**Ring binder for collectors' pocket pages**

**Who and why**
- Collectors keep cards, stamps and coins in clear pocket pages. They need a binder that lies open on a table, takes pages in and out often, and stands on a shelf.

**Must fit**
- Pages up to 245 mm wide and 297 mm high.
- Four holes in a row, with the size and pitch of ISO 838: 6 mm across, 80 mm apart, centres 12 mm from the page edge.
- A shelf 350 mm high and 320 mm deep. The shut binder may take 60 mm of its width.

**Capacity**
- A stack of pages 20 mm thick, weighing 1.5 kg.
- Empty binder: 650 g at most.

**Use**
- One movement by hand opens all the rings together. It takes 15 to 40 N: light enough for most hands, firm enough not to open by accident.
- No ring or other part takes lasting damage from a 40 N sideways pull on any ring.
- The open rings leave a gap of at least 8 mm for threading pages.
- Pages pass the closed joint of a ring without catching.
- As a cover closes, the pages ride freely up the rings and are not nipped or creased.
- The shut covers overhang the pages by at least 5 mm on the three open sides.

**Environment**
- Homes and club rooms, sometimes damp. The covers are wiped with a damp cloth, so no absorbent edge may be left open.

**Business**
- 50,000 a year.
- Factory cost of €3.00 or less, with packing left out.
- Processes and suppliers are open.

## Design

**What the brief turns into**

The pages fix four rings at 80 mm pitch, 240 mm from first to last. Three loads matter: 15 N of pages, a 40 N pull at a ring tip, and the squeeze that keeps the rings shut. The cost aim favours few kinds of piece and few joining steps.

**Getting the rings to snap**

1. **The rings are their own handles.** Finger levers at the ends would add 100,000 stampings a year. The housing that the four rings need is 290 mm long in a 315 mm cover, which leaves only 12.5 mm at each end for a lever. A direct pull can stay within 40 N, so there are no levers.

2. **Two plates make a toggle.** Each carries four half rings and rocks on its outer edge. The inner edges butt in the middle, 7° below flat when shut and 10° above when open. The rings therefore rest only open or shut.

3. **The squeeze follows from the pull.** I aim for about 27 N, inside the 15 to 40 N band. The tips stand 23.7 mm above the rocking axis, and the shut joint lies 11.6 × sin 7° = 1.41 mm below it. The squeeze must be 27 × 23.7 / 1.41 = about 450 N. Shared by four rings, it presses each pair of tips together with nearly 7 N.

4. **The housing is the spring.** Separate springs would need seats and more assembly. An arched steel housing is needed anyway to hold the plates, so its turned-under rims do the squeezing. They stand 25.03 mm apart inside when free. The plates measure 25.43 mm across when shut and 25.60 mm when flat.

5. **That demands hardened steel.** At dead centre the force rises to 450 × 0.57 / 0.40 = 640 N. It acts 4.25 mm below the crown, on a section modulus of 262 × 0.4² / 6 = 7.0 mm³, which gives 390 MPa. Soft mild strip would take a set. I use 0.4 mm C45 hardened to 44 HRC, which yields at about 1200 MPa. The notches for the rings see more, an estimated 950 MPa.

6. **The plates must twist little.** One pulled ring has to bring the other three along. The plates are C45, 1.2 mm thick; at 1.0 mm they would have only 58% of the torsional stiffness. Four tabs on each reach over the other plate's edge, so that neither edge can ride past the other. When shut they stand 0.07 mm clear, so the ring tips alone take the preload.

**Room for 20 mm of pages**

7. **Round rings, 23.6 mm wide inside.** The wire is bent to 11.5 mm radius at its centreline. A ring 4 mm narrower would leave 19.6 mm, too little for the stack.

8. **Wire of 2.8 mm.** A 40 N pull at the tip acts 22.8 mm above the collar: 912 N·mm / 2.16 mm³ = 420 MPa. Wire of 2.5 mm would see 595 MPa. Thicker wire would take more of the 6 mm page hole. The tips have interlocking teeth, 0.5 mm to each side of the joint, to keep the wires in line.

**A cover that bends but doesn't soak**

9. **Welded film over boards.** Boards wrapped in glued paper need turned-in edges, a separate lining and drying time, and paper doesn't wipe well. Two 0.3 mm soft PVC films can be welded round all three boards in one press stroke. The cost aim and the damp both favour this.

10. **The weld is also the hinge.** Strips 4.5 mm wide between the boards hold both films together, 0.6 mm thick. Folding one back through 101°, its furthest, strains its surface by about 0.3 × 1.76 / 4.5 = 12%, which soft film takes easily.

11. **Boards of 2 mm.** The two cover boards are 269 × 306 mm. At 3 mm thick the boards would add about 130 g and take the binder past 650 g.

12. **A polypropylene leaf on each side of the pages.** It covers the mechanism's flanks and lifts the pages as a cover closes. It is 255 × 297 mm and 0.4 mm thick, so that it can bow round the rings. Card of 0.3 mm would be about as stiff and save 20 g on the pair, but would leave 2.2 m of absorbent edge open.

**How each piece is made at 50,000 a year**

The volume pays for hard tools. Both sides use the same plate, half ring, board and leaf, turned half round.

- **Films:** cut oversize, then formed, welded and trimmed by one high-frequency electrode. This asks for flat weld lands, round corners and 45° shoulders.
- **Boards and leaves:** cut with steel-rule dies. The spine board is then rounded over a warm form.
- **Housing:** notched and flanged from annealed strip, then arched, dimpled and pierced. It is hardened only after all forming, tempered in a clamp to set its width, nickel-plated, and baked at once against hydrogen embrittlement.
- **Hinge plates:** stamped in a progressive die. Both long edges are coined round, then the plate is nickel-plated.
- **Half rings:** drawn C10C wire, headed, bent, cut to tenon and teeth, and nickel-plated. The wire stays soft enough to stake.
- **Rivets:** cold-headed C10C with a hollow tail, nickel-plated.
- **Bought in:** only film, board, polypropylene sheet, strip and wire. No finished part is bought.

**Order of assembly**

1. Stake four half rings into each hinge plate.
2. Put one plate into its rim and hold it open. Hook in the second and spring it over the other lip.
3. Lay the outer film on the welding tray, then the three boards, then the inner film. Pins through the rivet holes locate the films and the spine board.
4. Weld the rim and both hinges, and strip the waste.
5. Set the mechanism on the spine, put two rivets through from outside and roll the tails over its feet.
6. Open the rings, hang in the leaves and shut the rings.

**Check against the brief**

- **Pages and pitch:** met. Four rings at 80 mm, 2.8 mm wire in 6 mm holes.
- **20 mm stack:** met when shut, with 23.6 mm inside the rings, less 0.8 mm for the leaves. Missed in part when lying open: the rings then have only 17.9 mm of height inside above the crown, so a full stack turned to one side doesn't lie flat. Rings at least 2.5 mm taller, for the stack and the leaf under it, would put 40 × 25.3 / 2.16 = 469 MPa on the 2.8 mm wire and still 382 MPa on the 3 mm wire called for below, and a side pull would strain the housing more, which has no margin left. So I ask the buyer: may a full stack lie humped, or are taller rings worth the cost of a wire and housing stronger still than the 40 N pull below already calls for?
- **1.5 kg:** met for holding shut. All 15 N at the tips of one side gives 356 N·mm, against 636 N·mm from the squeeze.
- **Shelf:** met. 315 mm high, about 281 mm deep and 46 mm wide when shut, within 350, 320 and 60 mm.
- **Mass:** met. Boards 260 g, films 145 g, steel 100 g and leaves 55 g make about 560 g. That is above my own aim of 500 g but under 650 g.
- **Opening pull:** to be tested. 27 N before friction and the give of the parts, and an estimated 20 to 25 N with them. The plates' twist must be worked out too, to show that an end ring brings the other three along.
- **40 N on any ring:** to be tested, and the weakest point. The wire's 420 MPa is near its yield. With the pull on an end ring, the housing's peaks are estimated at 1100 to 1200 MPa, which leaves no margin. Before release the wire must go to 3 mm (912 / 2.65 = 344 MPa) and the housing to thicker strip with less preload, its peaks worked out afresh.
- **Frequent opening:** not shown. Each snap swings the housing's notches between about 950 × 0.22 / 0.57 = 370 MPa when open and 950 MPa at dead centre. Their fatigue life has to be calculated, then proved by cycling samples.
- **8 mm gap:** met. 13 mm nominal, and about 11 mm if the crown sinks as the rims spread (estimate).
- **Smooth joint:** to be tested. The teeth align the tips.
- **Pages ride up freely:** missed in part. A leaf tilts freely to an estimated 51°, then its holes cock on the wire and it bows until it slips. Larger holes would help, and only the pages are bound to the 6 mm filing hole. Before release the leaves' holes must become slots, longer across the leaf; their length is to be found by closing samples full of pages, whose own 6 mm holes may cock too, and the leaf's extra play checked against the cover's fore edge. The polypropylene must also be shown to lift the pages as well as card does.
- **Overhang:** met. 9 mm at top and bottom, 7 mm with the pages shifted fully to one end, and about 16 mm at the fore edge, against 5 mm.
- **Damp:** met at the leaves, whose open edges are polypropylene and don't soak. The boards' seal is to be tested: the rim is welded all round, and the only openings are the two rivet holes, under the heads and feet. The nickelled steel needs a rust test, above all where staking stretches the plating.
- **Cost:** not costed, so €3.00 isn't shown; material, tools and labour are still to be added up. One weld stroke, no levers, no separate spring and shared left and right pieces serve it.

The model doesn't have these changes yet: its leaves still have round holes, not slots, its wire is still 2.8 mm and its housing 0.4 mm thick, and its rings are still 23.6 mm wide inside, not taller.

The snap also depends on small differences. The width over the rims, the plate width and the tab height each need holding to about 0.05 mm, and the tabs' 0.07 mm clearance must be checked on first pieces.

design.py (build123d, millimetres) builds the pieces and their assembly, and ends with product, the parts list, where each made piece names the folder of its shop programs. Its other words: bodies: what moves as one, the first standing still; joins: how the copies of a body hold; joints: a tree, each at 0 in the pose drawn; after: joints that move first; holds_by: the pair that keeps a setting, or hand, or load; lifted: off the floor for this move; flexible: thin and springy; stops: copies that meet at the end of a range; couples: gears, screws, belts and cables; followers: pushed along until they touch; springs: their two ends; order: each copy with the way it comes from, and how far; show: about six seconds of the product at work; set: formed after fitting; slack: loose by nature, but captive; limbs: a latch, tab or flap that bends as part of its piece; carries: the load of its use; yearly: how many are made in a year; spec: the ratings, loads, sizes and flows of such a product; turn: leaves its place by turning.

FILE: design.py
"""Four-ring collector's binder: a welded PVC cover over card boards, a riveted snap mechanism and two flyleaves."""
from math import asin, cos, degrees, radians, sin, sqrt, tan

from build123d import *


# Filing pattern: the pitch and hole of ISO 838, four in a row
RING_PITCH = 80
RING_COUNT = 4
FILING_HOLE_D = 6

# Cover
COVER_H = 315
PANEL_W = 277  # from the hinge to the fore edge
CORNER_R = 5
LIFT = 7
SPINE_FLAT = 20
SPINE_R, SPINE_ANGLE = 20, 27
HINGE_LAND = 0.5
HINGE_R = 10
BEAD_R, BEAD_H, BEAD_PITCH = 1, 0.25, 2  # two beads stand between the three weld lines of a hinge
RIM_WELD = 1.5
SHOULDER_R, SHOULDER_ANGLE = 2, 45  # the inner skin climbs from a weld on to a board
SKIN_T = 0.3
BOARD_T = 2  # covers and spine
BOARD_INSET = 3  # from the welds
BOARD_CORNER_R = 2
SPINE_BOARD_H, SPINE_BOARD_ANGLE = 298, 17

# Flyleaf
LEAF_W = 255
LEAF_H = 297  # the height of ISO 216 A4
LEAF_MARGIN = 9.5
LEAF_GAP = 4
LEAF_T = 0.4  # thin enough to bow round the rings as a cover shuts

# Housing: the only spring, drawn free. It squeezes the shut plates with about 450 N, and spreads 0.17 more at dead centre
HOUSING_L = 290
HOUSING_H = 7
RAMP_Y, RAMP_ANGLE, RAMP_R = 137, 45, 2
DIMPLE_R, DIMPLE_BLEND = 2.4, 1.2
DIMPLE_DEPTH = 1.5  # stops the plates right at the ring that is pulled
HOUSING_T = 0.4
PRELOAD = 0.2  # the shut plates spread each rim by this
RIM_L = 262
RIM_R = 0.8  # inside; the plate's outer edge rocks in it
RIM_Z = 2.55
RIM_WRAP, RIM_LIP = 115, 2.15  # the lips let the plates spring in, and prop the housing on the spine against a side pull
NOTCH_W, NOTCH_DEPTH = 3.4, 6.2  # holds the rings lengthwise
FOOT_W, NECK_R = 22.5, 1  # wide, so that the ramps close the ends of the arch

# Hinge plate: both edges are coined round, so that the pair has one dead centre. A pull of about 20 N at any ring opens the tips 13 mm
SHUT_ANGLE = 7  # below dead centre, where the ring tips meet
OPEN_ANGLE = 10  # above dead centre, against the dimples
PLATE_L, PLATE_W = 260, 12.8
PLATE_T = 1.2  # stiff enough for an end ring to take the other three along
STAKE_X = -3.1  # from the axis of the outer edge
TAB_W, TAB_L, TAB_R, TAB_ANGLE = 6, 2.1, 2, 30  # reaches over the other plate's edge
TAB_ROOT = 2.9  # from the inner edge; the tabs stay clear when shut, so that only the ring tips bear
TAB_PAIRS = [20, 100]  # from the middle; a tab of each plate, side by side, keeps the ring tips in line
TAB_PLAY = 0.2
RELIEF_W = 1.5  # beside the tabs
RECESS_L = 24  # the round outer edge is left off at each ring, so that the notches and the stiff ends aren't spread

# Half ring
WIRE_D = 2.8
RING_R, RING_ARC = 11.5, 136
TOOTH_H = 0.5  # to each side of the joint
ANKLE_R = 3
SHANK_L = 1.2  # straight above the plate
COLLAR_D, COLLAR_H = 4, 0.7  # headed on the wire; seats the ring on the plate
TENON_W = 2.6  # across two flats, so that the ring cannot twist
TENON_PLAY = 0.06  # in its hole, until staking swells it
STAKE_D, STAKE_H, STAKE_R = 4.5, 0.7, 0.3  # staked under the plate

# Semi-tubular rivet, with its head outside the spine
RIVET_PITCH = 282
RIVET_D = 4
RIVET_WALL = 0.4
ROLL_R = 0.2  # inside the rolled tail
RIVET_HOLE_D = 4.2
HEAD_D, HEAD_H, HEAD_R = 8, 1.2, 0.6
BORE_FLOOR = 1.6


def polar(length, angle):
    return Vector(length * cos(radians(angle)), length * sin(radians(angle)))


def upright(point):
    """A point of a cross-section, in space."""
    return Vector(point.X, 0, point.Y)


def run(moves, start=(0, 0), heading=0, left=0):
    """A line of straights (a length) and bends (radius, angle to the left), shifted sideways by left."""
    at = Vector(start) + polar(left, heading + 90)
    with BuildLine(mode=Mode.PRIVATE) as path:
        for move in moves:
            if isinstance(move, tuple):
                radius, angle = move
                at = JernArc(at, polar(1, heading), radius - left if angle > 0 else radius + left, angle) @ 1
                heading += angle
            else:
                at = Line(at, at + polar(move, heading)) @ 1
    return path.wire()


def band(moves, thickness, start=(0, 0), heading=0):
    """The section of a sheet that lies to the left of such a line."""
    under, over = run(moves, start, heading), run(moves, start, heading, thickness)
    with BuildSketch(mode=Mode.PRIVATE) as section:
        with BuildLine():
            add([under, over])
            Line(under @ 0, over @ 0)
            Line(under @ 1, over @ 1)
        make_face()
    return section.sketch


RING_YS = [RING_PITCH * (k - (RING_COUNT - 1) / 2) for k in range(RING_COUNT)]
RIVETS = [(0, -RIVET_PITCH / 2), (0, RIVET_PITCH / 2)]

# The seam between the skins, from the middle of the spine to the root of a panel
SEAM = [SPINE_FLAT / 2, (SPINE_R, SPINE_ANGLE), HINGE_LAND, (HINGE_R, LIFT - SPINE_ANGLE)]
SPINE_BOARD = [SPINE_FLAT / 2, (SPINE_R, SPINE_BOARD_ANGLE)]
HINGE = upright(run(SEAM) @ 1)
BEAD_ANGLES = [(LIFT - SPINE_ANGLE + s * degrees(BEAD_PITCH / HINGE_R)) / 2 for s in (1, -1)]
FORE_EDGE = run([*SEAM, PANEL_W]) @ 1
OPEN_W = 2 * FORE_EDGE.X
POCKET_W, POCKET_H, POCKET_R = PANEL_W - RIM_WELD - HINGE_LAND, COVER_H - 2 * RIM_WELD, CORNER_R - RIM_WELD
POCKET = Location(HINGE, (0, -LIFT, 0)) * Pos(HINGE_LAND + POCKET_W / 2, 0, 0)
BOARD_W, BOARD_H = POCKET_W - 2 * BOARD_INSET, POCKET_H - 2 * BOARD_INSET

# Heights above the table, and the stack that a rivet clamps
SEAM_Z = HEAD_H + SKIN_T
HOUSING_Z = SEAM_Z + BOARD_T + SKIN_T
PIVOT_Z = HOUSING_Z + RIM_Z
GRIP = 2 * SKIN_T + BOARD_T + HOUSING_T

# Plate and half ring are drawn about the axis of the plate's outer edge; shut, the plates and the ring tips meet in the middle
EDGE_R = PLATE_T / 2
INNER_EDGE = EDGE_R - PLATE_W
PIVOT_X = EDGE_R + (PLATE_W - PLATE_T) * cos(radians(SHUT_ANGLE))
TAB = [(TAB_R, -TAB_ANGLE), TAB_L]
TAB_START = (INNER_EDGE + TAB_ROOT, PLATE_T / 2)
TAB_YS = sorted(s * y + side * (TAB_W + TAB_PLAY) / 2 for y, side in zip(TAB_PAIRS, (1, -1)) for s in (1, -1))
RING_FOOT = (STAKE_X, PLATE_T / 2)
BOW = [SHANK_L, (ANKLE_R, 90 - SHUT_ANGLE - RING_ARC), (RING_R, RING_ARC)]
RING_TOP = PIVOT_X + (run(BOW, RING_FOOT, 90) @ 1).rotate(Axis.Z, SHUT_ANGLE).X
TIP = Location(upright(run([*BOW, RING_TOP], RING_FOOT, 90) @ 1), (0, SHUT_ANGLE, 0))
TEETH = [(TOOTH_H * (-1) ** k, WIRE_D * (k - 1.5) / 2) for k in range(4)]
TOOTH_CUT = [*TEETH, (-WIRE_D, TEETH[-1][1]), (-WIRE_D, TEETH[0][1])]

# Half of the housing's underside, from the crown outward: the arch runs tangent into the rim
RIM_X = PIVOT_X + EDGE_R - PRELOAD - RIM_R
HOUSING_W = 2 * (RIM_X + RIM_R + HOUSING_T)
CROWN = HOUSING_H - HOUSING_T
RISE = CROWN - RIM_Z - RIM_R
ARCH_R = (RIM_X**2 + RISE**2) / (2 * RISE) + RIM_R
ARCH_ANGLE = degrees(asin(RIM_X / (ARCH_R - RIM_R)))
ARCH = [(ARCH_R, -ARCH_ANGLE), (RIM_R, ARCH_ANGLE - RIM_WRAP), RIM_LIP]


def cover_outline():
    with BuildSketch(mode=Mode.PRIVATE) as outline:
        RectangleRounded(OPEN_W, COVER_H, CORNER_R)
        with Locations(*RIVETS):
            Circle(RIVET_HOLE_D / 2, mode=Mode.SUBTRACT)
    return outline.sketch


def make_outer_skin():
    with BuildPart() as skin:
        with BuildSketch(Plane.XZ):
            add(band([*SEAM, PANEL_W], -SKIN_T))
            mirror(about=Plane.YZ)
        extrude(amount=COVER_H, both=True)
        extrude(cover_outline(), amount=PANEL_W, both=True, mode=Mode.INTERSECT)
    return skin.part


def pockets(grow, margin=10):
    """All that lies under the inner skin, grown by a thickness: three board pockets and the hinge beads on the seam."""
    spread = 2 * grow * tan(radians(SHOULDER_ANGLE / 2))
    seam = run([*SEAM, PANEL_W + margin], left=grow)
    hollow = [SPINE_FLAT / 2, (SPINE_R - BOARD_T, SPINE_BOARD_ANGLE), (SHOULDER_R, -SHOULDER_ANGLE), BOARD_INSET]
    spine = run(hollow, (0, BOARD_T), left=grow)
    with BuildPart(mode=Mode.PRIVATE) as form:
        # Pocket of a cover board
        with BuildSketch(Plane(POCKET).offset(grow)):
            RectangleRounded(POCKET_W + spread, POCKET_H + spread, POCKET_R + spread / 2)
        extrude(amount=BOARD_T, taper=90 - SHOULDER_ANGLE)
        fillet(form.faces().filter_by(Plane(POCKET)).sort_by(Axis.Z)[-1].edges(), SHOULDER_R + grow)
        # Pocket of the spine board, sloping down to the rim weld at both ends
        with BuildSketch(Plane.XZ.offset(SPINE_BOARD_H / 2)) as section:
            with BuildLine():
                add(spine)
                Polyline(spine @ 1, ((spine @ 1).X, 0), (0, 0), spine @ 0)
            make_face()
        extrude(amount=-SPINE_BOARD_H)
        ramp = extrude(section.sketch, amount=margin, dir=(0, (SPINE_BOARD_H - POCKET_H) / 2, -BOARD_T))
        mirror(ramp, about=Plane.XZ)
        # Weld lands and hinge beads
        with BuildSketch(Plane.XZ):
            with BuildLine():
                add(seam)
                Polyline(seam @ 1, ((seam @ 1).X, -margin), (0, -margin), seam @ 0)
            make_face()
            with Locations(*[run([*SEAM[:-1], (HINGE_R, angle)], left=BEAD_H - BEAD_R) @ 1 for angle in BEAD_ANGLES]):
                Circle(BEAD_R + grow)
        extrude(amount=COVER_H / 2 + margin, both=True)
        mirror(about=Plane.YZ)
    return form.part


def make_inner_skin():
    with BuildPart() as skin:
        add(pockets(SKIN_T))
        extrude(cover_outline(), amount=PANEL_W, both=True, mode=Mode.INTERSECT)
        add(pockets(0), mode=Mode.SUBTRACT)
    return skin.part


def make_cover_board():
    with BuildPart() as board:
        with BuildSketch():
            RectangleRounded(BOARD_W, BOARD_H, BOARD_CORNER_R)
        extrude(amount=BOARD_T)
    return board.part


def make_spine_board():
    with BuildPart() as board:
        with BuildSketch(Plane.XZ):
            add(band(SPINE_BOARD, BOARD_T))
            mirror(about=Plane.YZ)
        extrude(amount=SPINE_BOARD_H / 2, both=True)
        with Locations(*RIVETS):
            Hole(RIVET_HOLE_D / 2)
    return board.part


def make_flyleaf():
    with BuildPart() as leaf:
        with BuildSketch():
            Rectangle(LEAF_W, LEAF_H, align=(Align.MIN, Align.CENTER))
            with Locations(*[(LEAF_MARGIN, y) for y in RING_YS]):
                Circle(FILING_HOLE_D / 2, mode=Mode.SUBTRACT)
        extrude(amount=LEAF_T)
    return leaf.part


def vault(grow, margin=10):
    """The room under the housing, grown by a thickness: a dimpled arch that ramps down to a flat foot at each end."""
    heel = Vector(RAMP_Y + grow * tan(radians(RAMP_ANGLE / 2)), grow)
    brow, end = heel + polar(2 * HOUSING_H, 180 - RAMP_ANGLE), HOUSING_L / 2 + margin
    with BuildPart(mode=Mode.PRIVATE) as room:
        with BuildSketch(Plane.YZ):
            with BuildLine():
                FilletPolyline(brow, heel, (end, grow), radius=RAMP_R + HOUSING_T - grow)
                Polyline((end, grow), (end, -margin), (0, -margin), (0, brow.Y), brow)
            make_face()
            mirror(about=Plane.YZ)
        extrude(amount=HOUSING_W / 2, both=True)
        with Locations((0, 0, CROWN - ARCH_R)):
            Cylinder(ARCH_R + grow, 2 * HOUSING_L, rotation=(-90, 0, 90), mode=Mode.INTERSECT)
        fillet(room.edges().filter_by(GeomType.ELLIPSE), RAMP_R + grow)
        with Locations(*[(0, y, HOUSING_H - DIMPLE_DEPTH + DIMPLE_R) for y in RING_YS]):
            Sphere(DIMPLE_R + HOUSING_T - grow, rotation=(90, 0, 0), mode=Mode.SUBTRACT)
        fillet(room.edges(Select.LAST).filter_by(GeomType.BSPLINE), DIMPLE_BLEND + grow)
    return room.part


def make_housing():
    """Crown and feet, then the two rims."""
    with BuildPart() as housing:
        add(vault(HOUSING_T))
        add(vault(0), mode=Mode.SUBTRACT)
        Box(FOOT_W, 2 * HOUSING_L, 4 * HOUSING_H, mode=Mode.INTERSECT)
        with BuildSketch(Plane.XZ):
            add(band(ARCH, HOUSING_T, (0, CROWN)))
            split(bisect_by=Plane.YZ.offset(FOOT_W / 2))
            mirror(about=Plane.YZ)
        extrude(amount=RIM_L / 2 + NECK_R, both=True)
        with BuildSketch() as plan:
            Rectangle(2 * HOUSING_W, RIM_L)
            SlotOverall(HOUSING_L, FOOT_W, rotation=90)
            fillet(plan.vertices().sort_by_distance((0, 0, 0))[:4], NECK_R)
            with GridLocations(HOUSING_W, RING_PITCH, 2, RING_COUNT):
                SlotOverall(2 * NOTCH_DEPTH, NOTCH_W, mode=Mode.SUBTRACT)
            with Locations(*RIVETS):
                Circle(RIVET_HOLE_D / 2, mode=Mode.SUBTRACT)
        extrude(amount=2 * HOUSING_H, both=True, mode=Mode.INTERSECT)
    return housing.part


def tenon(swell):
    with BuildSketch(mode=Mode.PRIVATE) as section:
        Circle((COLLAR_D + swell) / 2)
        Rectangle(TENON_W + swell, 2 * COLLAR_D, mode=Mode.INTERSECT)
    return section.sketch


def make_hinge_plate():
    with BuildPart() as plate:
        with BuildSketch(Plane.XZ):
            with Locations((INNER_EDGE + PLATE_W / 2, 0)):
                SlotOverall(PLATE_W, PLATE_T)
        extrude(amount=PLATE_L / 2, both=True)
        with BuildSketch():
            with Locations(*[(STAKE_X, y) for y in RING_YS]):
                add(tenon(TENON_PLAY))
            with Locations(*[(PLATE_T, y) for y in RING_YS]):
                SlotOverall(RECESS_L, 2 * PLATE_T, rotation=90)
            with Locations(*[(INNER_EDGE, y) for y in TAB_YS]):
                Rectangle(2 * TAB_ROOT, TAB_W)
                with GridLocations(0, TAB_W + RELIEF_W, 1, 2):
                    SlotOverall(2 * (TAB_ROOT + RELIEF_W), RELIEF_W)
        extrude(amount=PLATE_T, both=True, mode=Mode.SUBTRACT)
        with BuildSketch(*[Plane.XZ.offset(-y) for y in TAB_YS]):
            add(band(TAB, PLATE_T, TAB_START, 180))
        extrude(amount=TAB_W / 2, both=True)
    return plate.part


def bent_wire(tail=0, swell=0):
    """A half ring before staking, with its collar and tenon. Its toothed tip meshes with that of a copy turned half round."""
    path = Plane.XZ * run([*BOW, RING_TOP + 2 * TOOTH_H], RING_FOOT, 90)
    seat = Plane(path @ 0)
    with BuildPart(mode=Mode.PRIVATE) as wire:
        with BuildSketch(seat):
            Circle(WIRE_D / 2)
        sweep(path=path)
        with BuildSketch(Plane(TIP)):
            Polygon(*TOOTH_CUT, align=None)
        extrude(amount=WIRE_D, both=True, mode=Mode.SUBTRACT)
        with BuildSketch(seat):
            Circle(COLLAR_D / 2)
        extrude(amount=COLLAR_H)
        with BuildSketch(seat):
            add(tenon(swell))
        extrude(amount=-PLATE_T - tail)
    return wire.part


def make_half_ring():
    with BuildPart() as ring:
        add(bent_wire(swell=TENON_PLAY))
        with Locations((STAKE_X, 0, -(PLATE_T + STAKE_H) / 2)):
            Cylinder(STAKE_D / 2, STAKE_H)
        fillet(ring.edges().sort_by(Axis.Z)[0], STAKE_R)
    return ring.part


def make_rivet(tail=(ROLL_R, -180)):
    with BuildPart() as rivet:
        Cylinder(HEAD_D / 2, HEAD_H, align=(Align.CENTER, Align.CENTER, Align.MAX))
        fillet(rivet.edges().sort_by(Axis.Z)[0], HEAD_R)
        with BuildSketch(Plane.XZ):
            Rectangle(RIVET_D / 2, BORE_FLOOR, align=Align.MIN)
            add(band([GRIP, tail], RIVET_WALL, (RIVET_D / 2, 0), 90))
        revolve()
    return rivet.part


# Places on the right side; the left side takes the same pieces, turned half round
SIDES = [Rot(0, 0, 0), Rot(0, 0, 180)]
BOARD_PLACE = Pos(0, 0, SEAM_Z) * POCKET
PLATE_PLACE = Location((PIVOT_X, 0, PIVOT_Z), (0, -SHUT_ANGLE, 0))
# A flyleaf rests on the crown and, with its fore edge, on the cover
LEAF_EDGE = Vector(LEAF_GAP / 2, 0, HOUSING_Z + CROWN - ARCH_R + sqrt((ARCH_R + HOUSING_T) ** 2 - (LEAF_GAP / 2) ** 2))
LEAF_RISE = Plane(BOARD_PLACE).to_local_coords(LEAF_EDGE).Z - BOARD_T - SKIN_T
LEAF_PLACE = Location(LEAF_EDGE, (0, degrees(asin(LEAF_RISE / LEAF_W)) - LIFT, 0))

if __name__ == "__main__":
    board, plate, ring, rivet, leaf = make_cover_board(), make_hinge_plate(), make_half_ring(), make_rivet(), make_flyleaf()
    assembly = Compound(children=[
        Location((0, 0, SEAM_Z)) * make_outer_skin(),  # Outer skin-1
        Location((0, 0, SEAM_Z)) * make_inner_skin(),  # Inner skin-1
        Location((0, 0, SEAM_Z)) * make_spine_board(),  # Spine board-1
        *[side * BOARD_PLACE * board for side in SIDES],  # Cover board
        Location((0, 0, HOUSING_Z)) * make_housing(),  # Housing-1
        *[side * PLATE_PLACE * plate for side in SIDES],  # Hinge plate
        *[side * PLATE_PLACE * Pos(0, y, 0) * ring for side in SIDES for y in RING_YS],  # Half ring
        *[Location((x, y, HEAD_H)) * rivet for x, y in RIVETS],  # Rivet
        *[side * LEAF_PLACE * leaf for side in SIDES],  # Flyleaf
    ])

BLUE = "#334568 plastic"
SWING = SHUT_ANGLE + OPEN_ANGLE
COVER_SHUT, LEAF_SHUT = 87, 85.7  # the empty binder shuts to a wedge
COVER_BACK = -101  # folded back behind the spine
LEAF_PIVOT = [0, 0, 18]  # about which the filing holes follow the rings
LEAF_AT_TIP, LEAF_OVER = 117, 171  # a flyleaf reaches the ring tips, and lies on the other
KNUCKLE = (PLATE_PLACE * Pos(INNER_EDGE + EDGE_R, 0, 0)).position
HANDS = [("right", 1, 1), ("left", 2, -1)]  # name, copy number, sign of x
RINGS = {n: [f"Half ring-{(n - 1) * RING_COUNT + k + 1}" for k in range(RING_COUNT)] for n in (1, 2)}
PANEL_BOX = {"right": [[HINGE.X, -COVER_H, 0], [OPEN_W, COVER_H, PANEL_W]], "left": [[-OPEN_W, -COVER_H, 0], [-HINGE.X, COVER_H, PANEL_W]]}

product = {
    "name": "Four-ring collector's binder",
    "yearly": 50000,
    "pieces": {
        "Outer skin": {"folder": "outer_skin", "material": "PVC", "finish": BLUE, "flexible": True, "set": True},
        "Inner skin": {"folder": "inner_skin", "material": "PVC", "finish": BLUE, "flexible": True, "set": True},
        "Spine board": {"folder": "spine_board", "material": "card", "finish": "grey card"},
        "Cover board": {"folder": "cover_board", "material": "card", "finish": "grey card"},
        "Housing": {"folder": "housing", "material": "steel C45", "finish": "nickel", "flexible": True},
        "Hinge plate": {"folder": "hinge_plate", "material": "steel C45", "finish": "nickel"},
        # The rings' wire is used as drawn, without annealing
        "Half ring": {"folder": "half_ring", "material": "cold-heading steel C10C", "finish": "nickel", "set": True},
        "Rivet": {"folder": "rivet", "material": "cold-heading steel C10C", "finish": "nickel", "set": True},
        "Flyleaf": {"folder": "flyleaf", "material": "PP", "finish": "#afafad plastic", "flexible": True},
    },
    "bodies": {
        "spine": ["Spine board-1"],
        "right plate": ["Hinge plate-1", *RINGS[1]],
        "left plate": ["Hinge plate-2", *RINGS[2]],
        "right leaf": ["Flyleaf-1"],
        "left leaf": ["Flyleaf-2"],
    },
    "joins": [
        ["Inner skin-1", "Outer skin-1", "weld"],  # high-frequency weld round the rim and along both hinges; not thinned
        *[[f"Cover board-{n}", "Outer skin-1", "rests"] for n in (1, 2)],  # unglued, but shut in its welded pocket
        *[[f"Rivet-{n}", "Housing-1", "stake"] for n in (1, 2)],  # clamps both skins and the spine board under the foot
        *[[ring, f"Hinge plate-{n}", "stake"] for n in (1, 2) for ring in RINGS[n]],
    ],
    "joints": [
        *[{"name": f"{hand} rings", "type": "turn-slide", "on": "spine", "moves": f"{hand} plate", "at": [s * PIVOT_X, 0, PIVOT_Z],
           "axis": [s, 0, 0], "about": [0, s, 0], "range": {"turn": [0, SWING], "slide": [0, 0.2]}, "holds_by": ["Housing-1", f"Hinge plate-{n}"]}
          for hand, n, s in HANDS],
        # A flyleaf slides, tilts and bows round the shut rings, right over to the other side
        # Both flyleaves swing up with the covers, and for that the binder is picked up
        *[{"name": f"{hand} leaf", "type": "turn-slide", "on": "spine", "moves": f"{hand} leaf", "at": LEAF_PIVOT,
           "axis": [0, -s, 0], "range": {"turn": [0, LEAF_OVER], "slide": [-1, 1]}, "slack": True, "lifted": True}
          for hand, n, s in HANDS],
    ],
    # Skins and board fold as one panel at each hinge weld, and the panel itself pushes its flyleaf up
    "limbs": [
        {"name": f"{hand} {name}", "of": skin, "with": carried, "box": PANEL_BOX[hand], "at": [s * HINGE.X, 0, SEAM_Z + HINGE.Z],
         "axis": [0, -s, 0], "range": [COVER_BACK, COVER_SHUT], "after": {f"{hand} leaf.turn": LEAF_SHUT}}
        for hand, n, s in HANDS
        for name, skin, carried in (("cover", "Outer skin-1", [f"Cover board-{n}"]), ("lining", "Inner skin-1", []))
    ],
    # No gears: the plates' inner edges butt, and the tabs keep them level, so both swing alike
    "couples": [{"follows": "left rings.turn", "drive": "right rings.turn", "ratio": 1, "between": ["Hinge plate-2", "Hinge plate-1"]}],

    "followers": [
        {"joint": "right rings.slide", "between": ["Hinge plate-1", "Hinge plate-2"], "toward": -1},
        {"joint": "left rings.slide", "between": ["Hinge plate-2", "Hinge plate-1"], "toward": -1},
        # A lining goes with its cover by the rim weld, not by its weight
        {"joint": "right lining", "between": ["right lining", "Cover board-1"], "toward": -1},
        {"joint": "left lining", "between": ["left lining", "Cover board-2"], "toward": -1},
    ],
    "stops": [
        {"joint": "right rings.turn", "at": 0, "between": [RINGS[1][0], RINGS[2][-1]]},  # tip on tip
        {"joint": "right rings.turn", "at": SWING, "between": ["Hinge plate-1", "Housing-1"]},  # on the dimples; under a hard pull the tabs bear too
    ],
    "springs": [{"copy": "Housing-1", "from": ["left plate", [-RIM_X - RIM_R, 0, PIVOT_Z]], "to": ["right plate", [RIM_X + RIM_R, 0, PIVOT_Z]]}],

    "order": [
        *[{"group": hand, "steps": [{"put": [f"Hinge plate-{n}"]}, {"put": RINGS[n], "from": upright(polar(1, 90 + s * SHUT_ANGLE)), "travel": 10}]}
          for hand, n, s in HANDS],
        # The second plate is hooked into the first and sprung in over its lip; the first is held open meanwhile
        {"group": "mechanism", "steps": [
            {"put": ["Housing-1"]},
            {"put": ["@right"], "path": [[-2, 0, -4], [30, 0, 0]]},
            {"put": ["@left"], "turn": {"at": KNUCKLE, "axis": [0, -1, 0], "angle": SWING}, "path": [[-2, 0, 0], [0, 0, -2], [-30, 0, 0]]},
        ]},
        {"put": ["Outer skin-1"]},
        {"put": ["Spine board-1", "Cover board-1", "Cover board-2"], "from": [0, 0, 1], "travel": 50},
        {"put": ["Inner skin-1"], "from": [0, 0, 1], "travel": 50},  # the cover is now welded, and its waste stripped
        {"put": ["@mechanism"], "from": [0, 0, 1], "travel": 50},
        {"put": ["Rivet-1", "Rivet-2"], "from": [0, 0, -1], "travel": 10},
        # The rings are opened for this step and shut after it: each flyleaf goes over the tips and swings down
        *[{"put": [f"Flyleaf-{n}"], "turn": {"at": LEAF_PIVOT, "axis": [0, -s, 0], "angle": LEAF_AT_TIP}, "path": [[-4 * s, 0, 0], [-17 * s, 0, 23]]}
          for hand, n, s in HANDS],
    ],
    "show": [
        {"move": {"right rings.turn": SWING}, "seconds": 1.2},
        {"move": {"right rings.turn": 0}, "seconds": 1.2},
        {"move": {"right cover": COVER_SHUT, "left cover": COVER_SHUT, "right leaf.turn": LEAF_SHUT, "left leaf.turn": LEAF_SHUT}, "seconds": 2},
        {"move": {"right cover": 0, "left cover": 0, "right leaf.turn": 0, "left leaf.turn": 0}, "seconds": 2},
    ],
    "carries": [{"on": RINGS[1] + RINGS[2], "newtons": 15}],  # a filling of pocket pages
    "spec": {
        "grams": 500,
        "work": [{"drive": "right rings.turn", "by": "hand", "out": "left rings.turn", "travel": SWING}],
        "loads": [{"on": "Half ring-2", "newtons": 40, "way": [1, 0, 0]}],
    },
}
